Hello,

We make lighting panelboards for offices, schools and shops. We need a new panelboard interior: the live chassis that an electrician hangs in our empty box and fills with bolt-on breakers. It serves 30 poles in two columns from a 125 A feeder, 480Y/277 V, four-wire, 60 Hz, indoors. We expect 20,000 a year. It is a middle-priced product.

The box is 508 mm wide and 146 mm deep, with four studs up to 3/8 inch on 265.2 x 685.8 mm. Leave at least 85 mm for wiring on each side. Our trim uses two lines of 4.5 mm holes, 298 mm apart.

The breakers take 25.4 mm a pole. Each hooks in 118 mm from the centre line and bolts down with a 10-32 screw 9 mm from it. The terminal seat lies 5 mm in front of the surface the breaker rests on, and the front's face 80 mm in front of the seat. Each column needs an opening 86 mm wide, centred 79 mm out. Phases follow A, B, C down the rows. Breakers and wires weigh up to 150 N in all.

Feeder wires come from below, 6 AWG to 2/0, neutral included. Give us at least one neutral terminal per pole, eight of them for up to 2/0 and the rest for 14 to 6 AWG.

It must meet UL 67 and NEMA PB 1, and carry a 65 kA rating behind a limiting device that lets through 35 kA peak. One person hangs it, so 10 kg at most. The front should come off with six screws or fewer, breakers untouched, and survive a 50 N push spread along its lower edge. The neutral must be replaceable with the interior still on its studs.

We have presses, brakes, welding, machining, moulding, plating and painting, and the usual outside casters, extruders and fastener suppliers.

Regards

**Design reasoning**

## What the feeder and a fault ask for

- **Spacing.** UL 67 asks for 25.4 mm through air and 50.8 mm over surfaces between phases, 25.4 mm from phases to earthed metal, and 12.7 and 25.4 mm from neutral to earthed metal.
- **Fault.** With bars 54 mm apart, 35 kA peak gives 2 x 10⁻⁷ x 35,000² / 0.054 = 4.5 kN per metre of bar. This sets the bus support.
- **Weight.** Breakers and wires pull down with 150 N, or 5 N a pole.
- **Push.** 50 N on the lower edge tries to fold the front in.

## Fitting the bus behind the breakers

Depth is the tight dimension. Counted from the back of the box, the bar faces lie at 15 mm, the rail faces at 24, the breaker deck at 35, the terminal pads at 40 and the front's face at 120. Its flanges reach 141 and the top lip 142.5, inside the 146 mm box.

| Choice | Taken | Alternative | Why it loses |
|---|---|---|---|
| Bar layout | three flat bars side by side | bars stacked in depth, air between | 3 x 5 + 2 x 25.4 + 25.4 to the box = 91 mm; the front, 80 mm in front of the terminals, would stand at 171 or more, outside the box |
| Feeding the poles | rigid connectors | a wire to each pole | 600,000 leads a year, each with two ends to fit |
| Holding the bars | along nearly their whole length | at the end screws only, 406 mm apart | 4.54 x 406² / 8 = 93,500 N mm on 521 mm³ gives 180 MPa, more at the tapped holes; half-hard copper yields near 200 |
| Frame | two channel rails, 1.4 kg | one 2 mm plate over the same area, 3.2 kg | 1.8 kg more takes the nominal volumes from 8.8 to 10.6 kg, past the limit |
| Neutral | a bar on each rail | one bar across the bottom | it lies across the three feeders and crowds their wires |

## Three phases to one centre line

Each bar is copper, 25 x 5 mm: 125 A / 125 mm² = 1.0 A/mm², and 1.6 in the section through the two lug threads. The bars stand 29 mm apart. Five millimetres also holds six turns of 10-32 thread, so the bus needs no nuts.

Fifteen connectors bring the phases to pads on the centre line, each with two threads 18 mm apart for a left and a right pole. The outer phases use a folded strap 12.7 x 5 mm, at 2.0 A/mm², and 3.2 beside its holes, if one connector took the whole 125 A. The centre bar lies straight behind its pads, so there a solid block joins them. Half-sheared pegs on the bars keep connectors and lugs from turning on their screws. Under each lug, on bars and neutral strap alike, stand two pegs, 11 mm apart. One peg and the screws would hold an estimated 15 N m against the binding screw's 13.5, which is little reserve, and a lug that turns loosens its joint, which can then overheat and start a fire. Sharing the load evenly, two pegs 14.5 mm from the screws take at most 13,500 / 14.5 / 2 = 466 N each, half of what one would.

One outer bar serves phase C and, turned end for end, phase A. The strap works on both sides in the same way.

## Keeping the phases apart and the bars still

Five identical covers roof the bus, three rows each, because the phases repeat every three rows. Each locates on dowels in pierced rail holes, so moulding errors do not add up along the column. The dowels carry the breakers: 150 / 10 = 15 N each on 7 mm², about 2 MPa.

Behind the bars lies one ribbed tray. Curbs cover 4.5 mm of the bars' 5 mm edges, with webs every 7.62 mm; both break off at seven troughs, 13 mm wide, that make room for screws. The floor, 0.5 mm behind the bars, ties the curbs together. Tall dividers stand between phases, and a polyester wrap covers most of the centre bar.

Mains base and end cap hold the bar ends. Steel spacers take the bus screws' clamping force off the plastic.

## Neutral bars beside earthed rails

Each bar has 17 small and 5 large terminals. A saddle moulding carries it on posts, with a shield between bar and rail screws. The strap joining the bars dips 12 mm, so the feeders pass in front of it. The neutral lug fits on either side.

## A front that lifts off in one piece

Dead front, lug cover and end piece are screwed together and hang on four Z brackets by four screws. Two arms on the lug cover reach 60 mm behind the dead front's flanges and resist the push on the lower edge.

## Materials and processes

| Pieces | Material | Process | What it asks of the shape |
|---|---|---|---|
| Rails, brackets | galvanised steel DX51D, 2 mm | stamping | rail holes in the flat of the web; a drawn collar for the bracket's thread |
| Dead front, lug cover, end piece | steel DC01, 1.5 mm, painted | stamping; lug cover sides on the brake | one gauge, 1 mm inside bends |
| Bus bars, outer connectors | copper ETP, 5 mm, tinned | stamping, drilling, tapping | connector bent to its own thickness |
| Centre connectors | copper ETP, tinned | sawn from drawn section, drilled, tapped | constant section |
| Lugs | aluminium 6061-T6, tinned | sawn from extrusion, drilled, tapped | constant section |
| Neutral bars | aluminium 6061-T6, tinned | sawn from extruded flat, drilled, tapped | holes square to the faces |
| Neutral strap | aluminium 6101-T6, 3 mm, tinned | stamping | 9 mm bend radius |
| Phase covers, base, cap, back insulator, neutral supports | PC V0 | injection moulding | draft, and no undercut that needs a slide |
| End barrier | PC V0 sheet, 1.5 mm | die cutting, hot folding | straight folds |
| Bus wrap | polyester film, 0.5 mm | die cutting, hot folding | open behind, to spring over the bar |

Bought parts are 49 screws 10-32, 16 tapping screws, 48 binding and terminal screws, ten spacers and four clinch nuts.

## Order of assembly

1. Build the neutral: strap, nuts, bars, lug, supports, terminal screws.
2. Screw the connectors to the bars, with the wrap on the centre bar first.
3. Join rails, base and cap; add spacers and brackets.
4. Bring the bars in from behind and screw them to base and cap.
5. Snap on the phase covers.
6. Screw on back insulator and end barrier from behind.
7. Fit the main lugs, then the neutral from the front.
8. Join the three front pieces and hang them.

## Check against the brief

- **Studs, breakers, trim:** met. Holes of 12.5 mm on 265.2 x 685.8; 15 rows a side at 25.4; windows 86 x 383; trim holes 298 apart.
- **Phase order:** met, A, B, C from the top.
- **Depth 146 mm:** met, 142.5.
- **Wiring space 85 mm:** met, (508 - 313.5) / 2 = 97 mm.
- **Mass 10 kg:** met by estimate, 7.8 kg; the nominal volumes add up to 8.8. Weigh the first build.
- **Feeder range:** met. Lug bores are 12 mm and close to 0.9; the wires are 4.7 to 10.6 mm across.
- **Neutral terminals:** met, 44 for 30 poles, ten of them for up to 2/0 where eight are asked.
- **Breaker weight:** met, about 2 MPa of shear in the dowels and 15 N x 1 mm / 2.65 mm³ = 6 MPa of bending. If one dowel took a cover's whole 30 N, it would see 11 MPa, a fifth of the 60 or so at which PC yields and low enough for a steady load.
- **Front off with six screws:** met, four.
- **Neutral replaceable in place:** met, four screws once the front is off, but the feeders must be drawn out first because they cross in front of the strap.
- **50 N on the lower edge:** to be tested. The arm pads take 50 x 168 / 43 = 195 N; at 59.5 mm on two arms of 56 mm³ that is about 103 MPa, against 140 assumed for DC01. The lap round its two screws, which take the counterforce, is not worked out; its bending must be calculated before the design is released.
- **65 kA behind 35 kA peak:** to be tested. I estimate 10 MPa at the curb roots; the plastic yields near 60.
- **UL 67 and NEMA PB 1, with the heating at 125 A:** to be tested. The estimated shortest paths are 26.4 mm through air and 54 over surfaces between phases, and 15 and 28 from neutral to earth. The path from phases to earthed metal, 25.4 mm at least, isn't shown yet and has to be measured on the model before release.
- **Middle price, 20,000 a year:** not costed. Parts, tooling and assembly time have to be priced at that volume.

I accept these weak spots:

- A 100 N push on the lower edge would bend the lug cover's arms.
- A fault without a limiting device is outside the rating.
- Each neutral bar's lower inner corner nearly touches the niche round the stud, so a rib has to lengthen the surface path there.
- The strap's screws can be reached only on the bench.

A lug that turns is not among them. Before release, the pair of pegs under a lug must pass a test with the binding screw overtightened, on bar and neutral strap.

design.py (build123d, millimetres) builds the pieces and their assembly, and ends with product, the parts list, where each made piece names the folder of its shop programs. Its other words: bodies: what moves as one, the first standing still; joins: how the copies of a body hold; joints: a tree, each at 0 in the pose drawn; after: joints that move first; order: each copy with the way it comes from, and how far; show: about six seconds of the product at work; stands: false if it is held, hung or bolted down; mounted: what a wall, door or bench holds; comes_out: pulls right out; part_of: the larger machine; carries: the load of its use; yearly: how many are made in a year; spec: the ratings, loads, sizes and flows of such a product; tools: tool points with their payload. Part 1 of 3:

FILE: design.py
"""Panelboard interior: 30 circuits, 125 A main lugs, 480Y/277 V, three phases and neutral.

Each piece is drawn lying on its back: X across, Y toward the top of the panel, Z toward the front.
Depths count forward from the back of the box, levels upward from the lower ends of the rails.
"""
from collections import namedtuple
from math import copysign, radians, tan

from build123d import *


# Unified fine threads (ASME B1.1)
Thread = namedtuple("Thread", "d pitch drill")
INCH = 25.4
UNF10 = Thread(4.83, INCH / 32, 4.1)  # 10-32
SMALL = Thread(6.35, INCH / 28, 5.5)  # 1/4-28
LARGE = Thread(7.94, INCH / 24, 6.9)  # 5/16-24
BINDING = Thread(11.11, INCH / 20, 9.9)  # 7/16-20
UNF10_CLEAR, UNF10_CLOSE = 5.3, 5
DRILL_POINT, FLAT_POINT, MOUTH_CHAMFER = 140, 180, 0.15
DRILL_RUN_ON = 1.6  # pitches of drilled hole under a blind thread
TAPPING_D, TAPPING_CLEAR, TAPPING_PILOT = 4.2, 4.6, 3.5

# Breaker rows
SIDES = (-1, 1)
ROW_PITCH = INCH
COVERS, COVER_ROWS = 5, 3
ROWS = COVERS * COVER_ROWS
COVER_PITCH = COVER_ROWS * ROW_PITCH
STACK_LENGTH = ROWS * ROW_PITCH
STACK_BOTTOM = 243
STACK_MID, STACK_TOP = STACK_BOTTOM + STACK_LENGTH / 2, STACK_BOTTOM + STACK_LENGTH
COVER_YS = [(k - (COVERS - 1) / 2) * COVER_PITCH for k in range(COVERS)]

# Rails
MOUNT_WIDTH, MOUNT_HEIGHT, MOUNT_HOLE = 265.2, 685.8, 12.5
RAIL_LENGTH, RAIL_WIDTH, RAIL_DEPTH = 712, 22, 24
RAIL_T, RAIL_BEND = 2, 2
RAIL_X, RAIL_MID = MOUNT_WIDTH / 2, RAIL_LENGTH / 2
RELIEF_LENGTH, RELIEF_DEPTH = 39, 6
BEAD_LENGTH, BEAD_WIDTH, BEAD_HEIGHT, BEAD_TAPER = 44, 6.5, 0.8, 60
SPARE_HOLE, SPARE_HOLE_Y = 7, 323.5
KIT_HOLE, KIT_HOLE_X = 3.6, 136.4
SNAP_SLOT_WIDTH, SNAP_SLOT_LENGTH, SNAP_SLOT_CORNER = 3, 10, 0.5
DOWEL_X, DOWEL_D, DOWEL_HOLE, DOWEL_LENGTH, DOWEL_LEAD = 129.3, 3, 3.4, 3, 0.6

# Mouldings; heights count from the face of the rails
WALL, FLOOR, RIB = 2.5, 3, 1.9
ROOT_RADIUS, INSIDE_RADIUS = 0.6, 1
DRAFT, DEEP_DRAFT = 0.6, 1
SEAM = 0.2
AIR_GAP = 1.5  # breaks a creepage path; UL 67 counts gaps up to 0.33 as closed
RAIL_FLANK = RAIL_WIDTH / 2 + SEAM

# Phase cover
DECK_TOP = 11
DECK_UNDER = DECK_TOP - WALL
SKIRT_IN, SKIRT_OUT, SHELF_OUT = 120.8, 123, 131.5
PARTITION_T = 2.2
PARTITION_YS = [(k - COVER_ROWS / 2) * ROW_PITCH for k in range(COVER_ROWS)]  # one below each row, so that all pole spaces are alike
COVER_LOW = PARTITION_YS[0] - PARTITION_T / 2
COVER_HIGH = COVER_LOW + COVER_PITCH - SEAM
CROSS_WALL_YS = PARTITION_YS + [COVER_HIGH - PARTITION_T / 2]
PARTITION = [(21, 26.5, 3), (33, 17, 2), (33.5, 2, INSIDE_RADIUS), (36, 2, INSIDE_RADIUS), (36.5, 5), (45, 2),
             (95, 2, ROOT_RADIUS), (95.5, 3), (102, 3), (102.5, 0)]  # x, height over the deck, radius
TONGUE_ROOT, TONGUE_SLOPE, TONGUE_END = 105, 108.5, 114.8
TONGUE_ROOT_WIDTH, TONGUE_END_WIDTH = 13.2, 10
TONGUE_SLIT, TONGUE_DROP = 2.6, 1.2
STUB_END, STUB_WIDTH = 111.5, 5
GUSSET_HEIGHT, GUSSET_TOE = 9, 131
DIMPLE_XS, DIMPLE_D, DIMPLE_SINK = (50, 94.5), 9, 0.2
CLIP_OUT, CLIP_LENGTH, CLIP_HEIGHT = 140.5, 38, 10
CLIP_WALL_IN, CLIP_WALL_LENGTH = 130, 36
CLIP_WINDOW_IN, CLIP_WINDOW_OUT, CLIP_WINDOW_LENGTH = 131.8, 137.8, 11.5
FINGER_PITCH, FINGER_WIDTH, FINGER_T, FINGER_OUT = 17.5, 9, 1.6, 135
BARB, BARB_LENGTH, BARB_LAND, BARB_LEAD, BARB_PLAY = 0.9, 3.5, 0.5, 0.4, 0.25
FINGER_CATCH, FINGER_UNDER = -RAIL_T - BARB_PLAY, CLIP_HEIGHT - FINGER_T
CELL_WIDTH = 36
APRON_OUT, APRON_DEPTH = 33, 2
SADDLE_IN, SIDE_WALL_OUT = 42, 80.4
BRIDGE_DEPTH = 5
SPUR_ROOT, SPUR_TIP, SPUR_LEAD = 6, 2.5, 1
COVER_SCREW_X, COVER_SCREW_Y, COVER_BOSS_D = 90, PARTITION_YS[1], 7.4
COVER_SCREW_D, COVER_SCREW_CLEAR, COVER_SCREW_PILOT = 3.5, 3.9, 2.8

# Bus
BUS_PITCH = 54
BUS_XS = [-BUS_PITCH, 0, BUS_PITCH]
BUS_WIDTH, BUS_T = 25, 5
BUS_OVERHANG, BUS_FACE = 52, 15
BUS_LENGTH = STACK_LENGTH + 2 * BUS_OVERHANG
BUS_BACK, BUS_SINK = BUS_FACE - BUS_T, RAIL_DEPTH - BUS_FACE
BUS_SCREW_OFFSET = 12.5  # beyond the last row
LUG_OFFSET = 30.5  # beyond the last row
PEG_D, PEG_HEIGHT, PEG_HOLE, PEG_HOLE_DEPTH = 4.9, 2, 5, 2.5
WRAP_T, WRAP_INSIDE, WRAP_LENGTH = 0.5, 26, 425
WRAP_EDGES = (-9.8, 4)  # behind the bar, on both sides of the screws
CELL_DEPTH = BUS_SINK - WRAP_T
WRAP_HOLE, WRAP_PLAY = 13, 0.4

# Connectors
PAD_FACE = 40
PAD_END, BREAKER_HOLE_X = 16, 9
LINK_WIDTH, LINK_BEND, LINK_REACH = 12.7, 5, 29
LINK_RISE = PAD_FACE - BUS_FACE
LINK_SCREW_X, LINK_PEG_X = 48, 60
LINK_TOE, LINK_CORNER = 66.5, 2.5
BLOCK_FOOT, BLOCK_SIDE = 18, 8
BLOCK_SCREW_X, BLOCK_PEG_X, BLOCK_TAP_DEPTH = -4, 5, 8.5
BREAKER_TAP_DEPTH = 12  # for breaker screws to 1/2 inch long

# Back insulator and end barrier
BARRIER_BACK, BARRIER_WIDTH, BARRIER_TOP = 169.4, 204.4, 709
BARRIER_T, BARRIER_BEND, BARRIER_LEAN = 1.5, 1.5, 1.3
BARRIER_LENGTH = 72
PAN_T, PAN_BOTTOM, PAN_LENGTH = WALL, 155, 524
PAN_INSET = BARRIER_T + SEAM
PAN_FLOOR, PAN_BACK = BUS_BACK - WRAP_T, BUS_BACK - WRAP_T - FLOOR
PAN_RIB, PAN_RIB_X = 1.6, 11
CURB_T, CURB_TOP, CURB_LEAD, BUS_PLAY = 2.5, 14.5, 0.6, 0.5
CROSS_RIB_T, CROSS_RIB_KNEE, CROSS_RIB_TOE = 2.2, 75, 78.5
CROSS_RIB_PITCH, TROUGH_END = COVER_PITCH / 10, 72
TIP_RECESS_D, TIP_RECESS_DEPTH = 7, 1  # for the tips of the lug and connector screws
DIVIDER_X, DIVIDER_TOP, DIVIDER_NOTCH = 21.7, 7, 6
PAN_SCREW_X, PAN_SCREW_OFFSET, PAN_SLOT_TRAVEL = 96, 36, 4.4

# Mains base and end cap
BASE_LENGTH, CAP_LENGTH = 95, 52  # the base ends above the neutral strap
HOLDER_GAP = 2  # beyond the last row, so that no creepage path crosses over from a phase cover
END_WALL = [(73.5, 37.5), (85.5, 27), (112, 27), (SKIRT_IN - 2, 22), (SKIRT_OUT, 22)]  # x, height
END_WALL_T = SKIRT_OUT - SKIRT_IN
WING_OUT, WING_LENGTH, BAYS_OUT, FLOOR_CORNER = 105, 45, 83, 3
BUS_BOSS_D, BUS_BOSS_HEIGHT, TIE_RIB_HEIGHT = 12.4, 21, 12
BUS_SPACER_LENGTH = BUS_SINK + BUS_BOSS_HEIGHT
PAN_BOSS_D, PAN_BOSS_HEIGHT = 8.8, 15
LEDGE_RIB_OFFSET = 15
SIDE_RIB_X, SIDE_RIB_LENGTH, SIDE_RIB_HEIGHT = 102, 27, 20
CUP_OUT, CUP_WIDTH, CUP_CORNER = 142.8, 22.6, 4
CUP_HEIGHT, CUP_SEAT, CUP_RIM = 15, 12, 1.4
SPACER_D, SPACER_HOLE = 8, 8.3
CUP_GUSSET_END = 131
OUTER_FIN_X, FIN_OFFSET = 80, 6
FIN_T, FIN_CORNER, FIN_WEB_HEIGHT = 3.6, 5, 27
BASE_FIN_HEIGHT, CAP_FIN_HEIGHT = 72, 34
TUNNEL_WIDTH, TUNNEL_DEPTH = 5, 14

# Lugs, for wires of 6 AWG to 2/0 (UL 486A-486B)
LUG_WIDTH, LUG_HEIGHT, LUG_BODY, LUG_CORNER = 25, 38, 20, 1
TANG_LENGTH, TANG_T, LUG_HOLE_PITCH = 15, 6, 12.7
LUG_BORE, LUG_BORE_HEIGHT, LUG_LEAD_IN = 12, 20, 1
LUG_TAP_DEPTH, BINDING_LENGTH = 21.5, 19
LUG_PEG_OFFSET, LUG_PEG_PITCH = 14.5, 11  # from the tang's holes, and between the two pegs
BINDING_OFFSET = (TANG_LENGTH + LUG_BODY) / 2

# Neutral bars
NEUTRAL_X, NEUTRAL_LEVEL, NEUTRAL_BACK = 148.5, 116, 32.5
NEUTRAL_WIDTH, NEUTRAL_DEPTH, NEUTRAL_LENGTH, NEUTRAL_CORNER = 10, 25, 186, 0.5
TERMINAL_GROUPS, GROUP_PITCH, SMALL_STEP, STAGGER = 5, 31.75, 7, 0.9
GROUP_YS = [(k - (TERMINAL_GROUPS - 1) / 2) * GROUP_PITCH for k in range(TERMINAL_GROUPS)]
POST_Y = 1.5 * GROUP_PITCH
SMALL_TERMINALS = sorted([(STAGGER, y) for y in GROUP_YS] + [(-STAGGER, y + s * SMALL_STEP) for y in GROUP_YS for s in SIDES]
                         + [(-STAGGER, s * (GROUP_YS[-1] + GROUP_PITCH - SMALL_STEP)) for s in SIDES], key=lambda at: at[1])
LARGE_TERMINALS = [(0, y) for y in ((k - TERMINAL_GROUPS / 2) * GROUP_PITCH for k in range(TERMINAL_GROUPS + 1)) if y != POST_Y]
SMALL_BORE, SMALL_BORE_SINK, SMALL_LEAD_IN = 5.2, 7.5, 0.3  # for 14 to 6 AWG, which is 4.67 across (ASTM B8, class B)
SMALL_LENGTH, SMALL_PROUD = 9.5, 3.5
SMALL_TAP_DEPTH = 8.4  # its drill stops 0.25 above the floor of the wire bore
LARGE_BORE, LARGE_BORE_SINK, LARGE_LEAD_IN = LUG_BORE, 13.5, 0.6  # for 14 AWG to 2/0, which is 10.63 across; 70 mm2 of the bar are left beside it
LARGE_LENGTH, LARGE_PROUD = 15.9, -1.5
SMALL_DOG, LARGE_DOG = (4.8, 2, 1.2), (6.2, 2.5, 1.5)  # diameter, length and edge radius of the screws' points

# Neutral strap
STRAP_WIDTH, STRAP_T = 38, 3
STRAP_OFFSET, STRAP_HOLE_PITCH = 10.5, 28
STRAP_JOG_X, STRAP_DROP, STRAP_SLOPE, STRAP_BEND = 86.5, 12, 45, 9
STRAP_TAP_DEPTH, STRAP_PEG_HEIGHT = 7, 1.5
NEUTRAL_LUG_X, NEUTRAL_LUG_Y = 107, 9.5
NUT_D, NUT_HEIGHT, NUT_SHANK = 8.6, 2.3, 2.2  # self-clinching nut 10-32
NUT_HOLE, NUT_BITE = 6.35, 0.08  # its serrations are larger than the hole

# Neutral supports
SUPPORT_LENGTH, SUPPORT_Y, SUPPORT_OUT, SUPPORT_DROP = 194, -1, 152, 22
SUPPORT_END_T, SUPPORT_END_OUT = 2, 150
SUPPORT_TOP_WALL, SUPPORT_BOTTOM_WALL = 42, 63
SHIELD_T, SHIELD_HEIGHTS = 2.7, (48, 36)
STUD_ROOM, SOCKET_ROOM, NICHE_T = 28, 21, 2.1  # for flange nuts of 1/4 to 3/8 inch
STUD_LEVEL = RAIL_MID - MOUNT_HEIGHT / 2 + (MOUNT_HOLE - INCH / 4) / 2  # the thinnest stud, with the rail hanging on it
CREEP_RIB_X, CREEP_RIB_T, CREEP_RIB_HEIGHT = 146, 1.2, 4
LUG_SEAT_IN, LUG_SEAT_WIDTH, LUG_SEAT_T = 92.5, 36, 2.2
REST_Y, REST_LENGTH = 75, 8
POST_D, POST_TOP_D = 12.4, 8.4
POST_CORE, POST_CORE_TOP, POST_CORE_DRAFT = 7, -7, 3
KEY_X, KEY_Y, KEY_TOP = 133.5, 2, 11
KEY_LENGTH, KEY_WIDTH = 14, 3
KEY_SLOT = (KEY_LENGTH + 1, KEY_WIDTH + 1, 1)  # length, width, corner
SUPPORT_SCREW_Y = 60
BONDING_Y, BONDING_WINDOW = 80, (11, 20, 2)  # width, length, corner

# Front
SHEET_T, SHEET_BEND, CORNER = 1.5, 1, 2.5
FRONT_WIDTH, FRONT_LENGTH, FRONT_FACE = 313.5, 534.5, 120
TRAY_INSIDE, TRAY_DEPTH = 270, 21
TRAY_FLAT = TRAY_INSIDE - 2 * SHEET_BEND
FRONT_BOTTOM, FRONT_TOP = STACK_MID - FRONT_LENGTH / 2, STACK_MID + FRONT_LENGTH / 2
WINDOW_WIDTH, WINDOW_X, WINDOW_PLAY = 86, 79, 1
WINDOW_LENGTH = STACK_LENGTH + 2 * WINDOW_PLAY
NOTCH_WIDTH, NOTCH_DEPTH, NOTCH_MOUTH, NOTCH_OFFSET = 2.2, 2.2, 1, 8.4
FRONT_SCREW_X, JOIN_SCREW_INSET, FIXING_SLOT = 107.5, 12.3, 10.5
TRIM_HOLE, TRIM_HOLE_X, TRIM_HOLE_YS = 4.5, 149, (193.7, 231.8)
COLLAR, COLLAR_MOUTH = 1.3, 0.8
HOOK_SLOT_X, HOOK_SLOT_Y = 138.7, 246
HOOK_SLOT_WIDTH, HOOK_SLOT_LENGTH, HOOK_SLOT_CORNER = 3, 10, 0.8
HOOK_WIDTH, HOOK_CORNER = 9.4, 0.75
HOOK_HEIGHT = TRAY_DEPTH + HOOK_CORNER
HOOK_LOW, HOOK_HIGH = (FRONT_LENGTH / 2 - HOOK_SLOT_Y + s * HOOK_WIDTH / 2 for s in SIDES)
ARM_BACK, ARM_FRONT, ARM_STEP = 2.5, 17.5, 2 * SHEET_T
ARM_LENGTH, ARM_PAD = 60, 10
LUG_COVER_LENGTH, LUG_COVER_HOLES = 153, (68, 80, 128)
JOGGLE_ANGLE, JOGGLE_START = 30, 0.4
EDGE_TAB_IN, EDGE_TAB_LENGTH = 141.5, 11.5
LAP_LENGTH, LAP_WIDTH = 22, 260
TOP_LIP_WIDTH, TOP_LIP_DEPTH = 274.6, 22.5

# Brackets
BRACKET_OFFSET, BRACKET_WIDTH, BRACKET_T, BRACKET_BEND = 19, 19, 2, 2
BRACKET_LEG_X, BRACKET_TOE_X = 122.2, 140.8
BRACKET_TIP_X, BRACKET_CHAMFER = 99, 4
BRACKET_SEAT = RAIL_DEPTH + CUP_SEAT
BRACKET_HEIGHT = FRONT_FACE - SHEET_T - BRACKET_SEAT
BRACKET_LEVELS = [STACK_BOTTOM - BRACKET_OFFSET, STACK_TOP + BRACKET_OFFSET]

# Middle lines of the folded pieces: (x, z) across, or (y, z) for lips and joggle
RAIL_LEG, TRAY_SIDE = (RAIL_WIDTH - RAIL_T) / 2, (TRAY_INSIDE + SHEET_T) / 2
JOGGLE_END = JOGGLE_START + SHEET_T / tan(radians(JOGGLE_ANGLE))
JOGGLE_ROOT, LIP_OFFSET = JOGGLE_END + SHEET_T, SHEET_BEND + SHEET_T / 2
RAIL_HALF = [(RAIL_LEG, -RAIL_T / 2), (RAIL_LEG, -RAIL_DEPTH)]
TRAY_HALF = [(TRAY_SIDE, -SHEET_T / 2), (TRAY_SIDE, TRAY_DEPTH - SHEET_T / 2), (FRONT_WIDTH / 2, TRAY_DEPTH - SHEET_T / 2)]
BRACKET_LINE = [(BRACKET_TIP_X - RAIL_X, BRACKET_HEIGHT - BRACKET_T / 2), (BRACKET_LEG_X - RAIL_X, BRACKET_HEIGHT - BRACKET_T / 2),
                (BRACKET_LEG_X - RAIL_X, BRACKET_T / 2), (BRACKET_TOE_X - RAIL_X, BRACKET_T / 2)]
TOP_LIP_LINE = [(-LAP_LENGTH, -1.5 * SHEET_T), (LIP_OFFSET, -1.5 * SHEET_T), (LIP_OFFSET, TOP_LIP_DEPTH)]
BOTTOM_LIP_LINE = [(-LUG_COVER_LENGTH - LIP_OFFSET, TRAY_DEPTH), (-LUG_COVER_LENGTH - LIP_OFFSET, -SHEET_T / 2), (SHEET_T - LUG_COVER_LENGTH, -SHEET_T / 2)]
JOGGLE_LINE = [(-JOGGLE_ROOT, -SHEET_T / 2), (-JOGGLE_END, -SHEET_T / 2), (-JOGGLE_START, -1.5 * SHEET_T)]
ARM_LINE = [(-JOGGLE_ROOT, 0), (-JOGGLE_END, 0), (ARM_STEP / tan(radians(JOGGLE_ANGLE)) - JOGGLE_END, -ARM_STEP), (ARM_LENGTH, -ARM_STEP)]
BARRIER_SIDE, BARRIER_FLANGE = (BARRIER_BACK - BARRIER_T) / 2, RAIL_DEPTH - PAN_T - BARRIER_T / 2
BARRIER_HALF = [(BARRIER_SIDE, BARRIER_T / 2), (BARRIER_SIDE + BARRIER_LEAN, BARRIER_FLANGE), (BARRIER_WIDTH / 2, BARRIER_FLANGE)]
PAN_SIDE, PAN_FLANGE = (BARRIER_BACK - PAN_T) / 2 - PAN_INSET, RAIL_DEPTH - PAN_T / 2
PAN_HALF = [(PAN_SIDE, PAN_FLOOR - PAN_T / 2), (PAN_SIDE + BARRIER_LEAN, PAN_FLANGE), (BARRIER_WIDTH / 2, PAN_FLANGE)]
WRAP_SIDE, WRAP_BACK = (WRAP_INSIDE + WRAP_T) / 2, -BUS_T - WRAP_T / 2
WRAP_LINE = [(WRAP_EDGES[0], WRAP_BACK), (-WRAP_SIDE, WRAP_BACK), (-WRAP_SIDE, WRAP_T / 2),
             (WRAP_SIDE, WRAP_T / 2), (WRAP_SIDE, WRAP_BACK), (WRAP_EDGES[1], WRAP_BACK)]
LINK_LINE = [(-PAD_END, LINK_RISE - BUS_T / 2), (LINK_REACH - BUS_T / 2, LINK_RISE - BUS_T / 2),
             (LINK_REACH - BUS_T / 2, BUS_T / 2), (LINK_TOE, BUS_T / 2)]
STRAP_END = NEUTRAL_X + NEUTRAL_WIDTH / 2
STRAP_HALF = [(STRAP_JOG_X - STRAP_DROP / tan(radians(STRAP_SLOPE)), -STRAP_T / 2 - STRAP_DROP), (STRAP_JOG_X, -STRAP_T / 2), (STRAP_END, -STRAP_T / 2)]

# Lengths of the screws under their heads
SUPPORT_SCREW_LENGTH = 7.9  # 5/16 inch
STRAP_SCREW_LENGTH = 9.5  # 3/8 inch
FRONT_SCREW_LENGTH = CONNECTOR_SCREW_LENGTH = 11.1  # 7/16 inch
LUG_SCREW_LENGTH = BLOCK_SCREW_LENGTH = 12.7  # 1/2 inch
BRACKET_SCREW_LENGTH = 19  # 3/4 inch
BUS_SCREW_LENGTH = 38.1  # 1 1/2 inch
PAN_SCREW_LENGTH, COVER_SCREW_LENGTH, POST_SCREW_LENGTH = 16, 9.5, 35

# Heads of the screws: diameter, height, height of the rim; and their conical washers
PAN_HEAD, TRUSS_HEAD = (9.2, 3.2, 1.5), (11.5, 3.2, 0.8)
BUTTON_HEAD, TAPPING_HEAD, COVER_SCREW_HEAD = (9.2, 2.6, 0.6), (8, 3.5, 2), (6.6, 2.9, 1.7)
WASHER, WIDE_WASHER, WASHER_T = 10.4, 12, 0.8
SCREW_CHAMFER = 0.5


def lean(height, draft=DRAFT):
    """How far a drafted face moves over that height."""
    return height * tan(radians(draft))


def symmetric(half):
    """An outline from its right half, which is given from the middle outward."""
    return [(-x, *rest) for x, *rest in reversed(half)] + list(half)


def outline(points):
    """A face through the points; a third number is the radius at that corner."""
    points = [tuple(point) for point in points]
    if sum(a[0] * b[1] - a[1] * b[0] for a, b in zip(points, points[1:] + points[:1])) < 0:
        points.reverse()
    with BuildSketch(mode=Mode.PRIVATE) as shape:
        with BuildLine():
            Polyline(*[point[:2] for point in points], close=True)
        make_face()
        for x, y, radius in (point for point in points if any(point[2:])):
            fillet(shape.vertices().sort_by_distance((x, y))[0], radius)
    return shape.sketch.face()


def folded(points, thickness, radius):
    """The section of a sheet along a middle line, each corner bent to the inside radius."""
    path = [Vector(p) for p in points]
    ways = [(b - a).normalized() for a, b in zip(path, path[1:])]
    left, right, bends = [], [], []
    for point, before, after in zip(path, [ways[0], *ways], [*ways, ways[-1]]):
        mitre = Vector(0, 0, 1).cross(before + after) * (thickness / 2 / (1 + before.dot(after)))
        left.append(point + mitre)
        right.append(point - mitre)
        turn = before.cross(after).Z
        if abs(turn) > 1e-6:
            inward = mitre if turn > 0 else -mitre
            bends += [(point + inward, radius), (point - inward, radius + thickness)]
    with BuildSketch(mode=Mode.PRIVATE) as section:
        add(outline(left + right[::-1]))
        for corner, r in bends:
            fillet(section.vertices().sort_by_distance(corner)[0], r)
    return section.sketch.face()


def lengthwise(section, y0, y1, mode=Mode.ADD):
    """Extrudes a section (x, z) from y0 to y1."""
    extrude(Plane.XZ.offset(-y0) * section, amount=y1 - y0, dir=(0, 1, 0), mode=mode)


def crosswise(section, x0, x1, mode=Mode.ADD):
    """Extrudes a section (y, z) from x0 to x1."""
    extrude(Plane.YZ.offset(x0) * section, amount=x1 - x0, dir=(1, 0, 0), mode=mode)


def wedge(x0, x1, y0, y1, root, tip, draft=DRAFT, mode=Mode.ADD):
    """A drafted block that stands on a rectangle at the height root and ends at tip."""
    width, length, height = x1 - x0, y1 - y0, abs(tip - root)
    step = lean(height, draft)
    with Locations(Location(((x0 + x1) / 2, (y0 + y1) / 2, (root + tip) / 2), (90 if tip > root else -90, 0, 0))):
        Wedge(width, height, length, step, step, width - step, length - step, mode=mode)


def fin(x0, x1, y0, y1, root, tip):
    """A tall barrier along Y, with its front corners rounded."""
    with BuildPart(mode=Mode.PRIVATE) as blade:
        wedge(x0, x1, y0, y1, root, tip, DEEP_DRAFT)
        fillet(blade.edges().filter_by(Axis.X).filter_by(at_height(tip)), FIN_CORNER)
    add(blade.part)


def pocket(x0, x1, y0, y1, mouth, floor, corner=INSIDE_RADIUS, mode=Mode.SUBTRACT):
    """Cores out a drafted pocket with rounded corners."""
    with BuildPart(mode=Mode.PRIVATE) as core:
        wedge(x0, x1, y0, y1, mouth, floor)
        fillet(core.edges().filter_by(is_upright), corner)
        fillet(core.edges().filter_by(at_height(floor)), ROOT_RADIUS)
    add(core.part, mode=mode)


def is_upright(edge):
    return abs(edge.tangent_at().Z) > 0.99


def at_height(z):
    return lambda edge: abs(edge.center().Z - z) < 0.001


def inside_corners(part, chosen=lambda edge: True):
    """Those of the chosen edges at which two faces meet in a sharp inside corner."""
    sides = {edge: [] for edge in part.edges().filter_by(chosen)}
    for face in part.faces():
        for edge in face.edges():
            if edge in sides:
                sides[edge].append((face.normal_at(edge @ 0.5), edge % 0.5))
    corners = []
    for edge, faces in sides.items():
        (first, along), (second, _) = faces[0], faces[-1]
        if first.dot(second) < 0.7 and first.cross(second).dot(along) < 0:
            corners.append(edge)
    return corners


def rib_section(low, high, root, tip, draft=DRAFT, rounded=SIDES):
    """The section of a drafted rib between low and high; rounded: the sides on which its root has a radius."""
    neck, feet, crest = root + copysign(ROOT_RADIUS, tip - root), [], []
    with BuildSketch(mode=Mode.PRIVATE) as section:
        with BuildLine():
            for s, side in zip(SIDES, (low, high)):
                foot = start = (side, root)
                if s in rounded:
                    foot, start = (side + s * ROOT_RADIUS, root), (side - s * lean(ROOT_RADIUS, draft), neck)
                    TangentArc(foot, start, tangent=(-s, 0))
                feet.append(foot)
                crest.append(Line(start, (side - s * lean(abs(tip - root), draft), tip)) @ 1)
            Line(*feet)
            Line(*crest)
        make_face()
    return section.sketch.face()


def rib(x0, x1, y0, y1, root, tip, draft=DRAFT, rounded=SIDES):
    """A drafted rib that stands on a rectangle at the height root and ends at tip."""
    (along, sides), (across, ends) = sorted([(lengthwise, (x0, x1)), (crosswise, (y0, y1))], key=lambda way: way[1][1] - way[1][0])
    with BuildPart(mode=Mode.PRIVATE) as blade:
        along(rib_section(*sides, root, tip, draft, rounded), *ends)
        across(rib_section(*ends, root, tip, draft, ()), sides[0] - WALL, sides[1] + WALL, Mode.INTERSECT)
    add(blade.part)


def boss(places, diameter, root, tip):
    """Drafted bosses that stand at the height root and end at tip."""
    height = abs(tip - root)
    radii = (diameter / 2, diameter / 2 - lean(height))
    with Locations(*[(x, y, (root + tip) / 2) for x, y in places]):
        Cone(*(radii if tip > root else radii[::-1]), height)


def cored_holes(places, diameter, floor, mouth):
    """Moulded holes, which widen from the diameter at their floor."""
    depth = abs(mouth - floor)
    radii = (diameter / 2, diameter / 2 + lean(depth))
    with Locations(*[(x, y, (floor + mouth) / 2) for x, y in places]):
        Cone(*(radii if mouth > floor else radii[::-1]), depth, mode=Mode.SUBTRACT)


def holes(places, diameter):
    with Locations(*places):
        Hole(diameter / 2)


def blind_threads(places, thread, depth, point=DRILL_POINT):
    """Tapped holes with a chamfered mouth; the tap drill runs on under the thread."""
    major, minor, drilled = thread.d / 2, thread.drill / 2, depth + DRILL_RUN_ON * thread.pitch
    section = outline([(0, 0), (major + MOUTH_CHAMFER, 0), (major, -MOUTH_CHAMFER), (major, -depth), (minor, -depth), (minor, -drilled),
                       (0, -drilled - minor / tan(radians(point / 2)))])
    with BuildPart(mode=Mode.PRIVATE) as hole:
        revolve(Plane.XZ * section, Axis.Z)
    with Locations(*places):
        add(hole.part, mode=Mode.SUBTRACT)


def pegs(places, thickness, height):
    """Half-sheared pegs on a strip whose face lies at z = 0; each leaves a pit behind it."""
    for face, mode in ((0, Mode.ADD), (-thickness, Mode.SUBTRACT)):
        with Locations(*[(x, y, face + height / 2) for x, y in places]):
            Cylinder(PEG_D / 2, height, mode=mode)


def peg_hole(x, y):
    """The blind hole for a peg, in a foot that stands on z = 0."""
    with Locations((x, y, PEG_HOLE_DEPTH / 2)):
        Cylinder(PEG_HOLE / 2, PEG_HOLE_DEPTH, mode=Mode.SUBTRACT)


def collars(places, face, bore, thickness, mouth=0):
    """Holes in a sheet with their rims drawn to the back."""
    with BuildPart(mode=Mode.PRIVATE) as collar:
        with BuildSketch(Plane.XZ) as section:
            with Locations((bore / 2, 0)):
                Rectangle(thickness / 2, thickness + COLLAR, align=(Align.MIN, Align.MAX))
                Rectangle(thickness, thickness, align=(Align.MIN, Align.MAX))
            if mouth:
                fillet(section.vertices().sort_by_distance((bore / 2, 0))[0], mouth)
        revolve(axis=Axis.Z)
    holes(places, bore + 1.5 * thickness)
    with Locations(*[(x, y, face) for x, y in places]):
        add(collar.part)


def round_corners(part, places, radius):
    """Rounds the corners of a blank that lie at these places, seen from the front."""
    fillet([e for e in part.edges().filter_by(Axis.Z) if any(abs(e.center().X - x) + abs(e.center().Y - y) < 0.01 for x, y in places)], radius)


def mirrored(piece):
    with BuildPart() as other:
        add(piece)
        mirror(about=Plane.YZ, mode=Mode.REPLACE)
    return other.part


# Frame

RAIL_HOLES = {
    MOUNT_HOLE: [(0, s * MOUNT_HEIGHT / 2) for s in SIDES],
    SPARE_HOLE: [(0, s * SPARE_HOLE_Y) for s in SIDES],
    KIT_HOLE: [(KIT_HOLE_X - RAIL_X, STACK_BOTTOM + k * COVER_PITCH - RAIL_MID) for k in range(COVERS)],
    DOWEL_HOLE: [(DOWEL_X - RAIL_X, STACK_MID + y - RAIL_MID) for y in COVER_YS],  # under the phase covers
    # For the tapping screws of brackets, neutral support and bonding kit
    UNF10.drill: [(0, z - RAIL_MID) for z in BRACKET_LEVELS + [NEUTRAL_LEVEL + y for y in (-SUPPORT_SCREW_Y, SUPPORT_SCREW_Y, BONDING_Y)]],
}
SNAP_SLOTS = [(FINGER_OUT + SEAM / 2 - SNAP_SLOT_WIDTH / 2 - RAIL_X, STACK_MID + y + s * FINGER_PITCH / 2 - RAIL_MID) for y in COVER_YS for s in SIDES]


def bead(face, mode=Mode.ADD):
    """One face of the beads that run in from the ends of a rail."""
    with BuildSketch(Plane.XY.offset(face), mode=Mode.PRIVATE) as feet:
        with GridLocations(0, RAIL_LENGTH, 1, 2):
            SlotOverall(2 * BEAD_LENGTH, BEAD_WIDTH, rotation=90)
    extrude(feet.sketch, amount=BEAD_HEIGHT, taper=BEAD_TAPER, mode=mode)


def make_right_rail():
    """Channel, open to the back. Origin: the middle of its face."""
    with BuildPart() as rail:
        lengthwise(folded(symmetric(RAIL_HALF), RAIL_T, RAIL_BEND), -RAIL_MID, RAIL_MID)
        # The legs are cut back over the studs of the box, and a bead stiffens the web there.
        with Locations(*[(0, s * RAIL_MID, -RAIL_DEPTH) for s in SIDES]):
            Box(2 * RAIL_WIDTH, 2 * RELIEF_LENGTH, 2 * RELIEF_DEPTH, mode=Mode.SUBTRACT)
        bead(0)
        bead(-RAIL_T, Mode.SUBTRACT)
        Box(2 * RAIL_WIDTH, RAIL_LENGTH, 3 * RAIL_DEPTH, mode=Mode.INTERSECT)
        for diameter, places in RAIL_HOLES.items():
            holes(places, diameter)
        with BuildSketch():
            with Locations(*SNAP_SLOTS):
                RectangleRounded(SNAP_SLOT_WIDTH, SNAP_SLOT_LENGTH, SNAP_SLOT_CORNER)
        extrude(amount=-RAIL_T, mode=Mode.SUBTRACT)
    return rail.part


def make_left_rail():
    return mirrored(make_right_rail())


def make_bracket():
    """Z bracket that carries the front. Origin: under the screw hole of its foot."""
    with BuildPart() as bracket:
        lengthwise(folded(BRACKET_LINE, BRACKET_T, BRACKET_BEND), -BRACKET_WIDTH / 2, BRACKET_WIDTH / 2)
        fillet(bracket.edges().filter_by(Axis.Z).group_by(Axis.X)[-1], CORNER)
        chamfer(bracket.edges().filter_by(Axis.Z).group_by(Axis.X)[0], BRACKET_CHAMFER)
        holes([(0, 0)], UNF10_CLEAR)
        collars([(FRONT_SCREW_X - RAIL_X, 0)], BRACKET_HEIGHT, UNF10.d, BRACKET_T)
    return bracket.part


# Insulators

def inner_sides(y):
    """The sides of a partition that have deck beside them."""
    return [s for s in SIDES if s * y < ROW_PITCH]


def partition(y):
    """The wall between two rows: high between the connectors, a low guide under the breakers."""
    edge = [(x, DECK_TOP + height, *radius) for x, height, *radius in PARTITION]
    with BuildPart() as blade:
        crosswise(rib_section(y - PARTITION_T / 2, y + PARTITION_T / 2, DECK_TOP, edge[0][1], rounded=inner_sides(y)), -SKIRT_IN, SKIRT_IN)
        lengthwise(outline(symmetric(edge)), y - WALL, y + WALL, Mode.INTERSECT)
    return blade.part


def bridge(y):
    """The rib behind a partition, from the side wall over the foot slots to the skirt. Its spur keeps the back insulator's wall from spreading."""
    start, back, spur = SIDE_WALL_OUT - RIB / 2, DECK_UNDER - BRIDGE_DEPTH, BARRIER_WIDTH / 2 + 2 * SEAM
    with BuildPart() as blade:
        crosswise(rib_section(y - PARTITION_T / 2, y + PARTITION_T / 2, DECK_UNDER, -BUS_SINK, rounded=inner_sides(y)), 0, STUB_END)
        crosswise(rib_section(y - PARTITION_T / 2, y + PARTITION_T / 2, DECK_UNDER, -BUS_SINK, rounded=()), STUB_END, SKIRT_OUT)
        lengthwise(outline([(start, DECK_UNDER), (start, back), (spur, back, ROOT_RADIUS), (spur + lean(back + PAN_T), -PAN_T),
                            (spur + SPUR_LEAD, -PAN_T - SPUR_LEAD), (spur + SPUR_TIP, -PAN_T - SPUR_LEAD), (spur + SPUR_ROOT, back, ROOT_RADIUS),
                            (SKIRT_OUT, back), (SKIRT_OUT, DECK_UNDER)]), y - WALL, y + WALL, Mode.INTERSECT)
        with Locations((TONGUE_ROOT, y, DECK_UNDER)):
            Box(SKIRT_IN - TONGUE_ROOT, PARTITION_T, WALL, align=(Align.MIN, Align.CENTER, Align.MIN))
    return blade.part


def snap_finger():
    """A springy hook that hangs from the clip wall and catches behind the rail's web."""
    catch, under, tip, inside = FINGER_CATCH, FINGER_UNDER, FINGER_CATCH - BARB_LENGTH, FINGER_OUT - FINGER_T
    with BuildPart() as finger:
        lengthwise(outline([(SHELF_OUT, CLIP_HEIGHT), (FINGER_OUT - lean(CLIP_HEIGHT - catch), CLIP_HEIGHT), (FINGER_OUT, catch),
                            (FINGER_OUT + BARB, catch), (FINGER_OUT + BARB, catch - BARB_LAND), (FINGER_OUT - BARB_LEAD, tip),
                            (inside + lean(under - tip), tip), (inside, under, ROOT_RADIUS), (CLIP_WINDOW_IN + lean(under - WALL), under, ROOT_RADIUS),
                            (CLIP_WINDOW_IN, WALL), (SHELF_OUT, WALL)]), -FINGER_WIDTH, FINGER_WIDTH)
        crosswise(outline(symmetric([(FINGER_WIDTH / 2, CLIP_HEIGHT), (FINGER_WIDTH / 2, under), (FINGER_WIDTH / 2 - lean(under - tip), tip)])),
                  CLIP_WALL_IN, CLIP_OUT, Mode.INTERSECT)
    return finger.part


def deck_half():
    """The right half of the plate that the breakers lie on; its edge slopes to lead their feet in."""
    root, stub = TONGUE_ROOT_WIDTH / 2, (ROW_PITCH - STUB_WIDTH) / 2
    with BuildPart() as deck:
        lengthwise(outline([(0, DECK_UNDER), (TONGUE_END, DECK_UNDER), (TONGUE_END, DECK_TOP - TONGUE_DROP), (TONGUE_SLOPE, DECK_TOP), (0, DECK_TOP)]),
                   COVER_LOW, COVER_HIGH)
        # Two slits in each row leave a tongue that bears on the breaker's foot.
        with BuildSketch(mode=Mode.PRIVATE) as slits:
            with BuildLine():
                Polyline((TONGUE_ROOT, root), (TONGUE_END, TONGUE_END_WIDTH / 2), (TONGUE_END, ROW_PITCH / 2),
                         (STUB_END, ROW_PITCH / 2), (STUB_END, stub), (TONGUE_ROOT, root + TONGUE_SLIT))
                CenterArc((TONGUE_ROOT, root + TONGUE_SLIT / 2), TONGUE_SLIT / 2, 90, 180)
            make_face()
            mirror(about=Plane.XZ)
        with BuildSketch():
            with GridLocations(0, ROW_PITCH, 1, COVER_ROWS):
                add(slits.sketch)
        extrude(amount=DECK_TOP, dir=(0, 0, 1), mode=Mode.SUBTRACT)
        # Two shallow dimples in each pole space
        with Locations(*[(x, 0, DECK_TOP) for x in DIMPLE_XS]):
            with GridLocations(0, ROW_PITCH, 1, COVER_ROWS):
                Hole(DIMPLE_D / 2, DIMPLE_SINK)
    return deck.part


def cover_foot():
    """Skirt and shelf, which sit on the right rail, with a gusset in each row and the clip."""
    slant = lean(DECK_UNDER)
    with BuildPart() as foot:
        lengthwise(outline([(SKIRT_IN, DECK_TOP), (SKIRT_IN, DECK_UNDER), (SKIRT_IN + slant, 0), (SHELF_OUT, 0), (SHELF_OUT, WALL),
                            (SKIRT_OUT + slant, WALL, INSIDE_RADIUS), (SKIRT_OUT, DECK_TOP)]), COVER_LOW, COVER_HIGH)
        crosswise(outline([(COVER_LOW + slant, 0), (COVER_LOW, DECK_UNDER), (COVER_LOW, DECK_TOP),
                           (COVER_HIGH, DECK_TOP), (COVER_HIGH, DECK_UNDER), (COVER_HIGH - slant, 0)]), 0, SHELF_OUT, Mode.INTERSECT)
        with BuildPart(mode=Mode.PRIVATE) as gusset:
            crosswise(rib_section(-RIB / 2, RIB / 2, WALL, GUSSET_HEIGHT), SKIRT_IN, SHELF_OUT)
            lengthwise(outline([(SKIRT_OUT, WALL), (GUSSET_TOE, WALL), (SKIRT_OUT, GUSSET_HEIGHT)]), -RIB, RIB, Mode.INTERSECT)
        with GridLocations(0, ROW_PITCH, 1, COVER_ROWS):
            add(gusset.part)
        fillet(inside_corners(foot.part, lambda edge: edge.center().X < SKIRT_OUT + WALL and edge.center().Z < GUSSET_HEIGHT - SEAM), ROOT_RADIUS)
        # Clip: a frame with two windows, a wall, and two fingers
        with BuildSketch():
            with Locations((SHELF_OUT, 0)):
                Rectangle(CLIP_OUT - SHELF_OUT, CLIP_LENGTH, align=(Align.MIN, Align.CENTER))
            with Locations(*[(CLIP_WINDOW_IN, s * FINGER_PITCH / 2) for s in SIDES]):
                Rectangle(CLIP_WINDOW_OUT - CLIP_WINDOW_IN, CLIP_WINDOW_LENGTH, align=(Align.MIN, Align.CENTER), mode=Mode.SUBTRACT)
        extrude(amount=WALL)
        round_corners(foot, [(SHELF_OUT, s * CLIP_LENGTH / 2) for s in SIDES], INSIDE_RADIUS)
        rib(CLIP_WALL_IN, CLIP_WINDOW_IN, -CLIP_WALL_LENGTH / 2, CLIP_WALL_LENGTH / 2, WALL, CLIP_HEIGHT, rounded=[-1])
        finger = snap_finger()
        with GridLocations(0, FINGER_PITCH, 1, 2):
            add(finger)
        # A dowel takes the breakers' weight off the fingers and keeps their barbs in mesh
        boss([(DOWEL_X, 0)], DOWEL_D, 0, -DOWEL_LENGTH)
        chamfer(foot.edges().filter_by(at_height(-DOWEL_LENGTH)), DOWEL_LEAD)
    return foot.part


def make_phase_cover():
    """Roofs the bus for three rows and seats six breaker poles. Origin: the middle of its middle row, in the plane of the rail faces."""
    cell, screw = CELL_WIDTH / 2, [(COVER_SCREW_X, COVER_SCREW_Y)]
    with BuildPart() as cover:
        add([deck_half(), cover_foot()])
        # Saddles lie on the outer bar; a side wall laps inside the back insulator's and shuts the bus off from the foot slots
        for y in CROSS_WALL_YS:
            wedge(SADDLE_IN, SIDE_WALL_OUT - RIB / 2, y - PARTITION_T / 2, y + PARTITION_T / 2, DECK_UNDER, -BUS_SINK)
        rib(SIDE_WALL_OUT - RIB, SIDE_WALL_OUT, COVER_LOW, COVER_HIGH, DECK_UNDER, -BUS_SINK, rounded=[1])
        fillet(inside_corners(cover.part, lambda edge: is_upright(edge) and edge.center().X < SIDE_WALL_OUT), INSIDE_RADIUS)
        fillet(inside_corners(cover.part, lambda edge: at_height(DECK_UNDER)(edge) and SADDLE_IN + WALL < edge.center().X < SIDE_WALL_OUT), ROOT_RADIUS)
        add([bridge(y) for y in PARTITION_YS])
        fillet(inside_corners(cover.part, lambda edge: is_upright(edge) and TONGUE_END < edge.center().X < SKIRT_OUT), ROOT_RADIUS)
        # A boss takes a screw of the back insulator, so that the bars lie clamped between the two
        boss(screw, COVER_BOSS_D, DECK_UNDER, 0)
        cored_holes(screw, COVER_SCREW_PILOT, DECK_UNDER, 0)
        mirror(about=Plane.YZ)
        add([partition(y) for y in PARTITION_YS])
        # Behind the deck a cell in each row boxes in the centre phase; the cross walls lie on its bar
        rib(-cell - RIB, cell + RIB, COVER_LOW, COVER_HIGH, DECK_UNDER, -CELL_DEPTH)
        for low, high in zip(CROSS_WALL_YS, CROSS_WALL_YS[1:]):
            pocket(-cell, cell, low + RIB / 2, high - RIB / 2, -CELL_DEPTH, DECK_UNDER)
        # An apron parts the seam, which opens beside phase A of the next cover, from the connector of phase C: 25.4 through air (UL 67)
        rib(cell + RIB / 4, APRON_OUT, COVER_LOW, COVER_LOW + PARTITION_T, DECK_UNDER, -APRON_DEPTH, rounded=[1])
        # Openings for the connectors of phases A, B and C, with an air gap round each
        with BuildSketch(Plane.XY.offset(DECK_TOP)):
            for y, x0, x1 in ((ROW_PITCH, -LINK_REACH, PAD_END), (0, -PAD_END, PAD_END), (-ROW_PITCH, -PAD_END, LINK_REACH)):
                with Locations(((x0 + x1) / 2, y)):
                    RectangleRounded(x1 - x0 + 2 * AIR_GAP, LINK_WIDTH + 2 * AIR_GAP, AIR_GAP)
        extrude(amount=-WALL - ROOT_RADIUS, mode=Mode.SUBTRACT)
        gap = LINK_WIDTH / 2 + AIR_GAP
        passage = symmetric([(gap, DECK_UNDER), (gap + lean(DECK_UNDER + CELL_DEPTH), -CELL_DEPTH)])
        for s in SIDES:
            crosswise(outline([(y - s * ROW_PITCH, z) for y, z in passage]), s * cell - 2 * RIB, s * cell + 2 * RIB, Mode.SUBTRACT)
    return cover.part


BUS_BOSSES = [(x, -BUS_SCREW_OFFSET) for x in BUS_XS]
PAN_BOSSES = [(s * PAN_SCREW_X, -PAN_SCREW_OFFSET) for s in SIDES]
HOLDER_EDGE, CUP_TOP, CUP_BOTTOM = -HOLDER_GAP, CUP_WIDTH / 2 - BRACKET_OFFSET, -CUP_WIDTH / 2 - BRACKET_OFFSET


def pedestal_hollow(mode):
    """The room behind the seat of a bracket."""
    pocket(SKIRT_OUT, CUP_OUT - RIB, CUP_BOTTOM + RIB, CUP_TOP - RIB, 0, CUP_SEAT - RIB, CUP_CORNER - RIB, mode)


def end_wall_half():
    """The stepped wall that closes the breaker rows turns along the right rail and runs into the pedestal of a bracket."""
    wall_in, height = HOLDER_EDGE - END_WALL_T, END_WALL[0][1]
    plan = outline([(-WALL, HOLDER_EDGE), (SKIRT_OUT, HOLDER_EDGE, END_WALL_T), (SKIRT_OUT, CUP_TOP, INSIDE_RADIUS), (CUP_OUT, CUP_TOP, CUP_CORNER),
                    (CUP_OUT, CUP_BOTTOM, CUP_CORNER), (SKIRT_IN, CUP_BOTTOM), (SKIRT_IN, wall_in, INSIDE_RADIUS), (-WALL, wall_in)])
    with BuildPart() as wall:
        extrude(plan, amount=FLOOR)
        extrude(Plane.XY.offset(FLOOR) * plan, amount=height, taper=DRAFT)
        lengthwise(outline([(0, 0), (0, height), *END_WALL, (CUP_GUSSET_END, CUP_HEIGHT), (CUP_OUT, CUP_HEIGHT), (CUP_OUT, 0)]), -WING_LENGTH, 0, Mode.INTERSECT)
        # A rim on three sides keeps the bracket's foot from turning.
        rim = CUP_RIM - lean(height - CUP_SEAT)
        pocket(WING_OUT, CUP_OUT - rim, CUP_BOTTOM + rim, CUP_TOP - rim, height, CUP_SEAT, CORNER)
        # The pedestal is hollow behind, and a boss in it holds the bracket's spacer
        pedestal_hollow(Mode.SUBTRACT)
        boss([(RAIL_X, -BRACKET_OFFSET)], SPACER_HOLE + 2 * RIB, CUP_SEAT - RIB, 0)
        fillet(inside_corners(wall.part, at_height(CUP_SEAT - RIB)), ROOT_RADIUS)
        cored_holes([(RAIL_X, -BRACKET_OFFSET)], SPACER_HOLE, 0, CUP_SEAT)
    return wall.part


def tunnels(length, mode):
    """The rooms for the dividers of the back insulator."""
    for s in SIDES:
        pocket(s * DIVIDER_X - TUNNEL_WIDTH / 2, s * DIVIDER_X + TUNNEL_WIDTH / 2, -length - WALL, WALL, 0, TUNNEL_DEPTH, mode=mode)

def bus_holder(length, fin_height):
    """Holds one end of the three bars; four fins make a bay for each lug.
    Origin: the middle of the end of the breaker rows, in the plane of the rail faces."""
    in_wall, ridge = HOLDER_EDGE - END_WALL_T / 2, TUNNEL_WIDTH / 2 + RIB
    with BuildPart() as holder:
        extrude(outline([(0, HOLDER_EDGE), (SKIRT_IN, HOLDER_EDGE), (SKIRT_IN, CUP_BOTTOM), (WING_OUT, CUP_BOTTOM, FLOOR_CORNER),
                         (WING_OUT, -WING_LENGTH, FLOOR_CORNER), (BAYS_OUT, -WING_LENGTH, FLOOR_CORNER), (BAYS_OUT, -length), (0, -length)]), amount=FLOOR)
        add(end_wall_half())
        for x in (DIVIDER_X + (TUNNEL_WIDTH + FIN_T) / 2, OUTER_FIN_X):
            fin(x - FIN_T / 2, x + FIN_T / 2, INSIDE_RADIUS - length, -FIN_OFFSET, FLOOR, fin_height)
            wedge(x - FIN_T / 2, x + FIN_T / 2, -2 * FIN_OFFSET, in_wall, FLOOR, FIN_WEB_HEIGHT, DEEP_DRAFT)
        wedge(DIVIDER_X - ridge, DIVIDER_X + ridge, INSIDE_RADIUS - length, in_wall, FLOOR, TUNNEL_DEPTH + RIB, DEEP_DRAFT)
        wedge(SIDE_RIB_X - RIB / 2, SIDE_RIB_X + RIB / 2, -SIDE_RIB_LENGTH, in_wall, FLOOR, SIDE_RIB_HEIGHT)
        wedge(OUTER_FIN_X, SIDE_RIB_X, -LEDGE_RIB_OFFSET - RIB / 2, RIB / 2 - LEDGE_RIB_OFFSET, FLOOR, TIE_RIB_HEIGHT)
        mirror(about=Plane.YZ)
        # Three bosses, which a rib ties together, hold the spacers that the bars are drawn against; two more take the screws of the back insulator.
        wedge(-OUTER_FIN_X, OUTER_FIN_X, -BUS_SCREW_OFFSET - RIB / 2, RIB / 2 - BUS_SCREW_OFFSET, FLOOR, TIE_RIB_HEIGHT)
        boss(BUS_BOSSES, BUS_BOSS_D, FLOOR, BUS_BOSS_HEIGHT)
        boss(BUS_BOSSES, BUS_BOSS_D, 0, -BUS_SINK)
        boss(PAN_BOSSES, PAN_BOSS_D, FLOOR, PAN_BOSS_HEIGHT)
        fillet(inside_corners(holder.part, is_upright), INSIDE_RADIUS)
        fillet(inside_corners(holder.part, lambda edge: edge.center().Z < FLOOR + SEAM or edge.length > BUS_WIDTH), ROOT_RADIUS)
        cored_holes(BUS_BOSSES, SPACER_HOLE, 0, BUS_BOSS_HEIGHT)
        cored_holes(BUS_BOSSES, SPACER_HOLE, 0, -BUS_SINK)
        cored_holes(PAN_BOSSES, TAPPING_PILOT, PAN_BOSS_HEIGHT, 0)
        # Tunnels in the ridges beside the inner fins give over 50.8 of creepage between the lugs (UL 67)
        tunnels(length, Mode.SUBTRACT)
        # Windows for the lugs, over the ends of the bars
        with BuildSketch():
            with Locations(*[(x, TANG_LENGTH / 2 + AIR_GAP - LUG_OFFSET) for x in BUS_XS]):
                RectangleRounded(LUG_WIDTH + 2 * AIR_GAP, TANG_LENGTH + LUG_BODY + 2 * AIR_GAP, AIR_GAP, align=(Align.CENTER, Align.MAX))
        extrude(amount=FLOOR, mode=Mode.SUBTRACT)
    return holder.part


def make_mains_base():
    """Holds the lower ends of the bars, with the main lugs."""
    return bus_holder(BASE_LENGTH, BASE_FIN_HEIGHT)


def make_end_cap():
    """Holds the upper ends of the bars, where feed-through lugs can be added."""
    return bus_holder(CAP_LENGTH, CAP_FIN_HEIGHT)


PAN_HOLES = [(s * PAN_SCREW_X, STACK_BOTTOM - PAN_SCREW_OFFSET - PAN_BOTTOM) for s in SIDES]
PAN_SLOTS = [(s * PAN_SCREW_X, STACK_TOP + PAN_SCREW_OFFSET - PAN_BOTTOM) for s in SIDES]
BARRIER_HOLES = [(s * PAN_SCREW_X, STACK_TOP + PAN_SCREW_OFFSET - BARRIER_TOP) for s in SIDES]
PAN_MID = STACK_MID - PAN_BOTTOM
PAN_BUS_ENDS = [PAN_MID + s * BUS_LENGTH / 2 for s in SIDES]
COVER_SLOTS = [(s * COVER_SCREW_X, PAN_MID + y + COVER_SCREW_Y) for y in COVER_YS for s in SIDES]
CURB_XS = (WRAP_INSIDE / 2 + WRAP_T + SEAM, BUS_PITCH + BUS_WIDTH / 2 + BUS_PLAY)
END_TROUGH_Y = CROSS_RIB_PITCH * round((STACK_LENGTH / 2 + BUS_SCREW_OFFSET) / CROSS_RIB_PITCH)
TROUGH_YS = [PAN_MID + y for y in (-END_TROUGH_Y, *COVER_YS, END_TROUGH_Y)]
CROSS_RIB_STEPS = int(BUS_LENGTH / 2 / CROSS_RIB_PITCH)
CROSS_RIB_YS = [y for y in (PAN_MID + k * CROSS_RIB_PITCH for k in range(-CROSS_RIB_STEPS, CROSS_RIB_STEPS + 1))
                if all(abs(y - trough) > WALL for trough in TROUGH_YS)]
TIP_RECESSES = ([(x + a * LUG_HOLE_PITCH / 2, PAN_MID + s * (STACK_LENGTH / 2 + LUG_OFFSET)) for x in BUS_XS for a in SIDES for s in SIDES]
                + [(s * LINK_SCREW_X, PAN_MID + y - s * ROW_PITCH) for y in COVER_YS for s in SIDES])


def pan_underside(y):
    """The ribs and troughs of the back insulator reach to the back of the box, except where the end barrier laps behind them."""
    return SEAM if PAN_BOTTOM + y < BARRIER_TOP - BARRIER_LENGTH - WALL else PAN_INSET


def curb(x):
    """The wall along the right edge of a bar that takes its thrust in a short circuit; its tip leads the bar in."""
    slant, back = lean(CURB_TOP - PAN_FLOOR), x + CURB_T
    lengthwise(outline([(x - WALL, PAN_BACK), (x - WALL, PAN_FLOOR), (x, PAN_FLOOR, INSIDE_RADIUS), (x + slant, CURB_TOP - CURB_LEAD), (x + CURB_LEAD, CURB_TOP),
                        (back - slant, CURB_TOP), (back, PAN_FLOOR, ROOT_RADIUS), (back + WALL, PAN_FLOOR), (back + WALL, PAN_BACK)]), *PAN_BUS_ENDS)


def cross_rib(tip):
    """The right half of a rib behind the floor of the back insulator, with the two webs in front of it that back the curbs."""
    with BuildPart() as blade:
        crosswise(rib_section(-CROSS_RIB_T / 2, CROSS_RIB_T / 2, PAN_BACK, tip), 0, CROSS_RIB_TOE)
        for x, end in zip(CURB_XS, (DIVIDER_X, CROSS_RIB_TOE)):
            crosswise(rib_section(-RIB / 2, RIB / 2, PAN_BACK, CURB_TOP, rounded=()), x + CURB_T / 2, end)
        lengthwise(outline([(0, tip), (CROSS_RIB_KNEE, tip), (CROSS_RIB_TOE, PAN_BACK), (CROSS_RIB_TOE, PAN_FLOOR),
                            (CURB_XS[1] + CURB_T + ROOT_RADIUS, CURB_TOP), (0, CURB_TOP)]), -WALL, WALL, Mode.INTERSECT)
    return blade.part
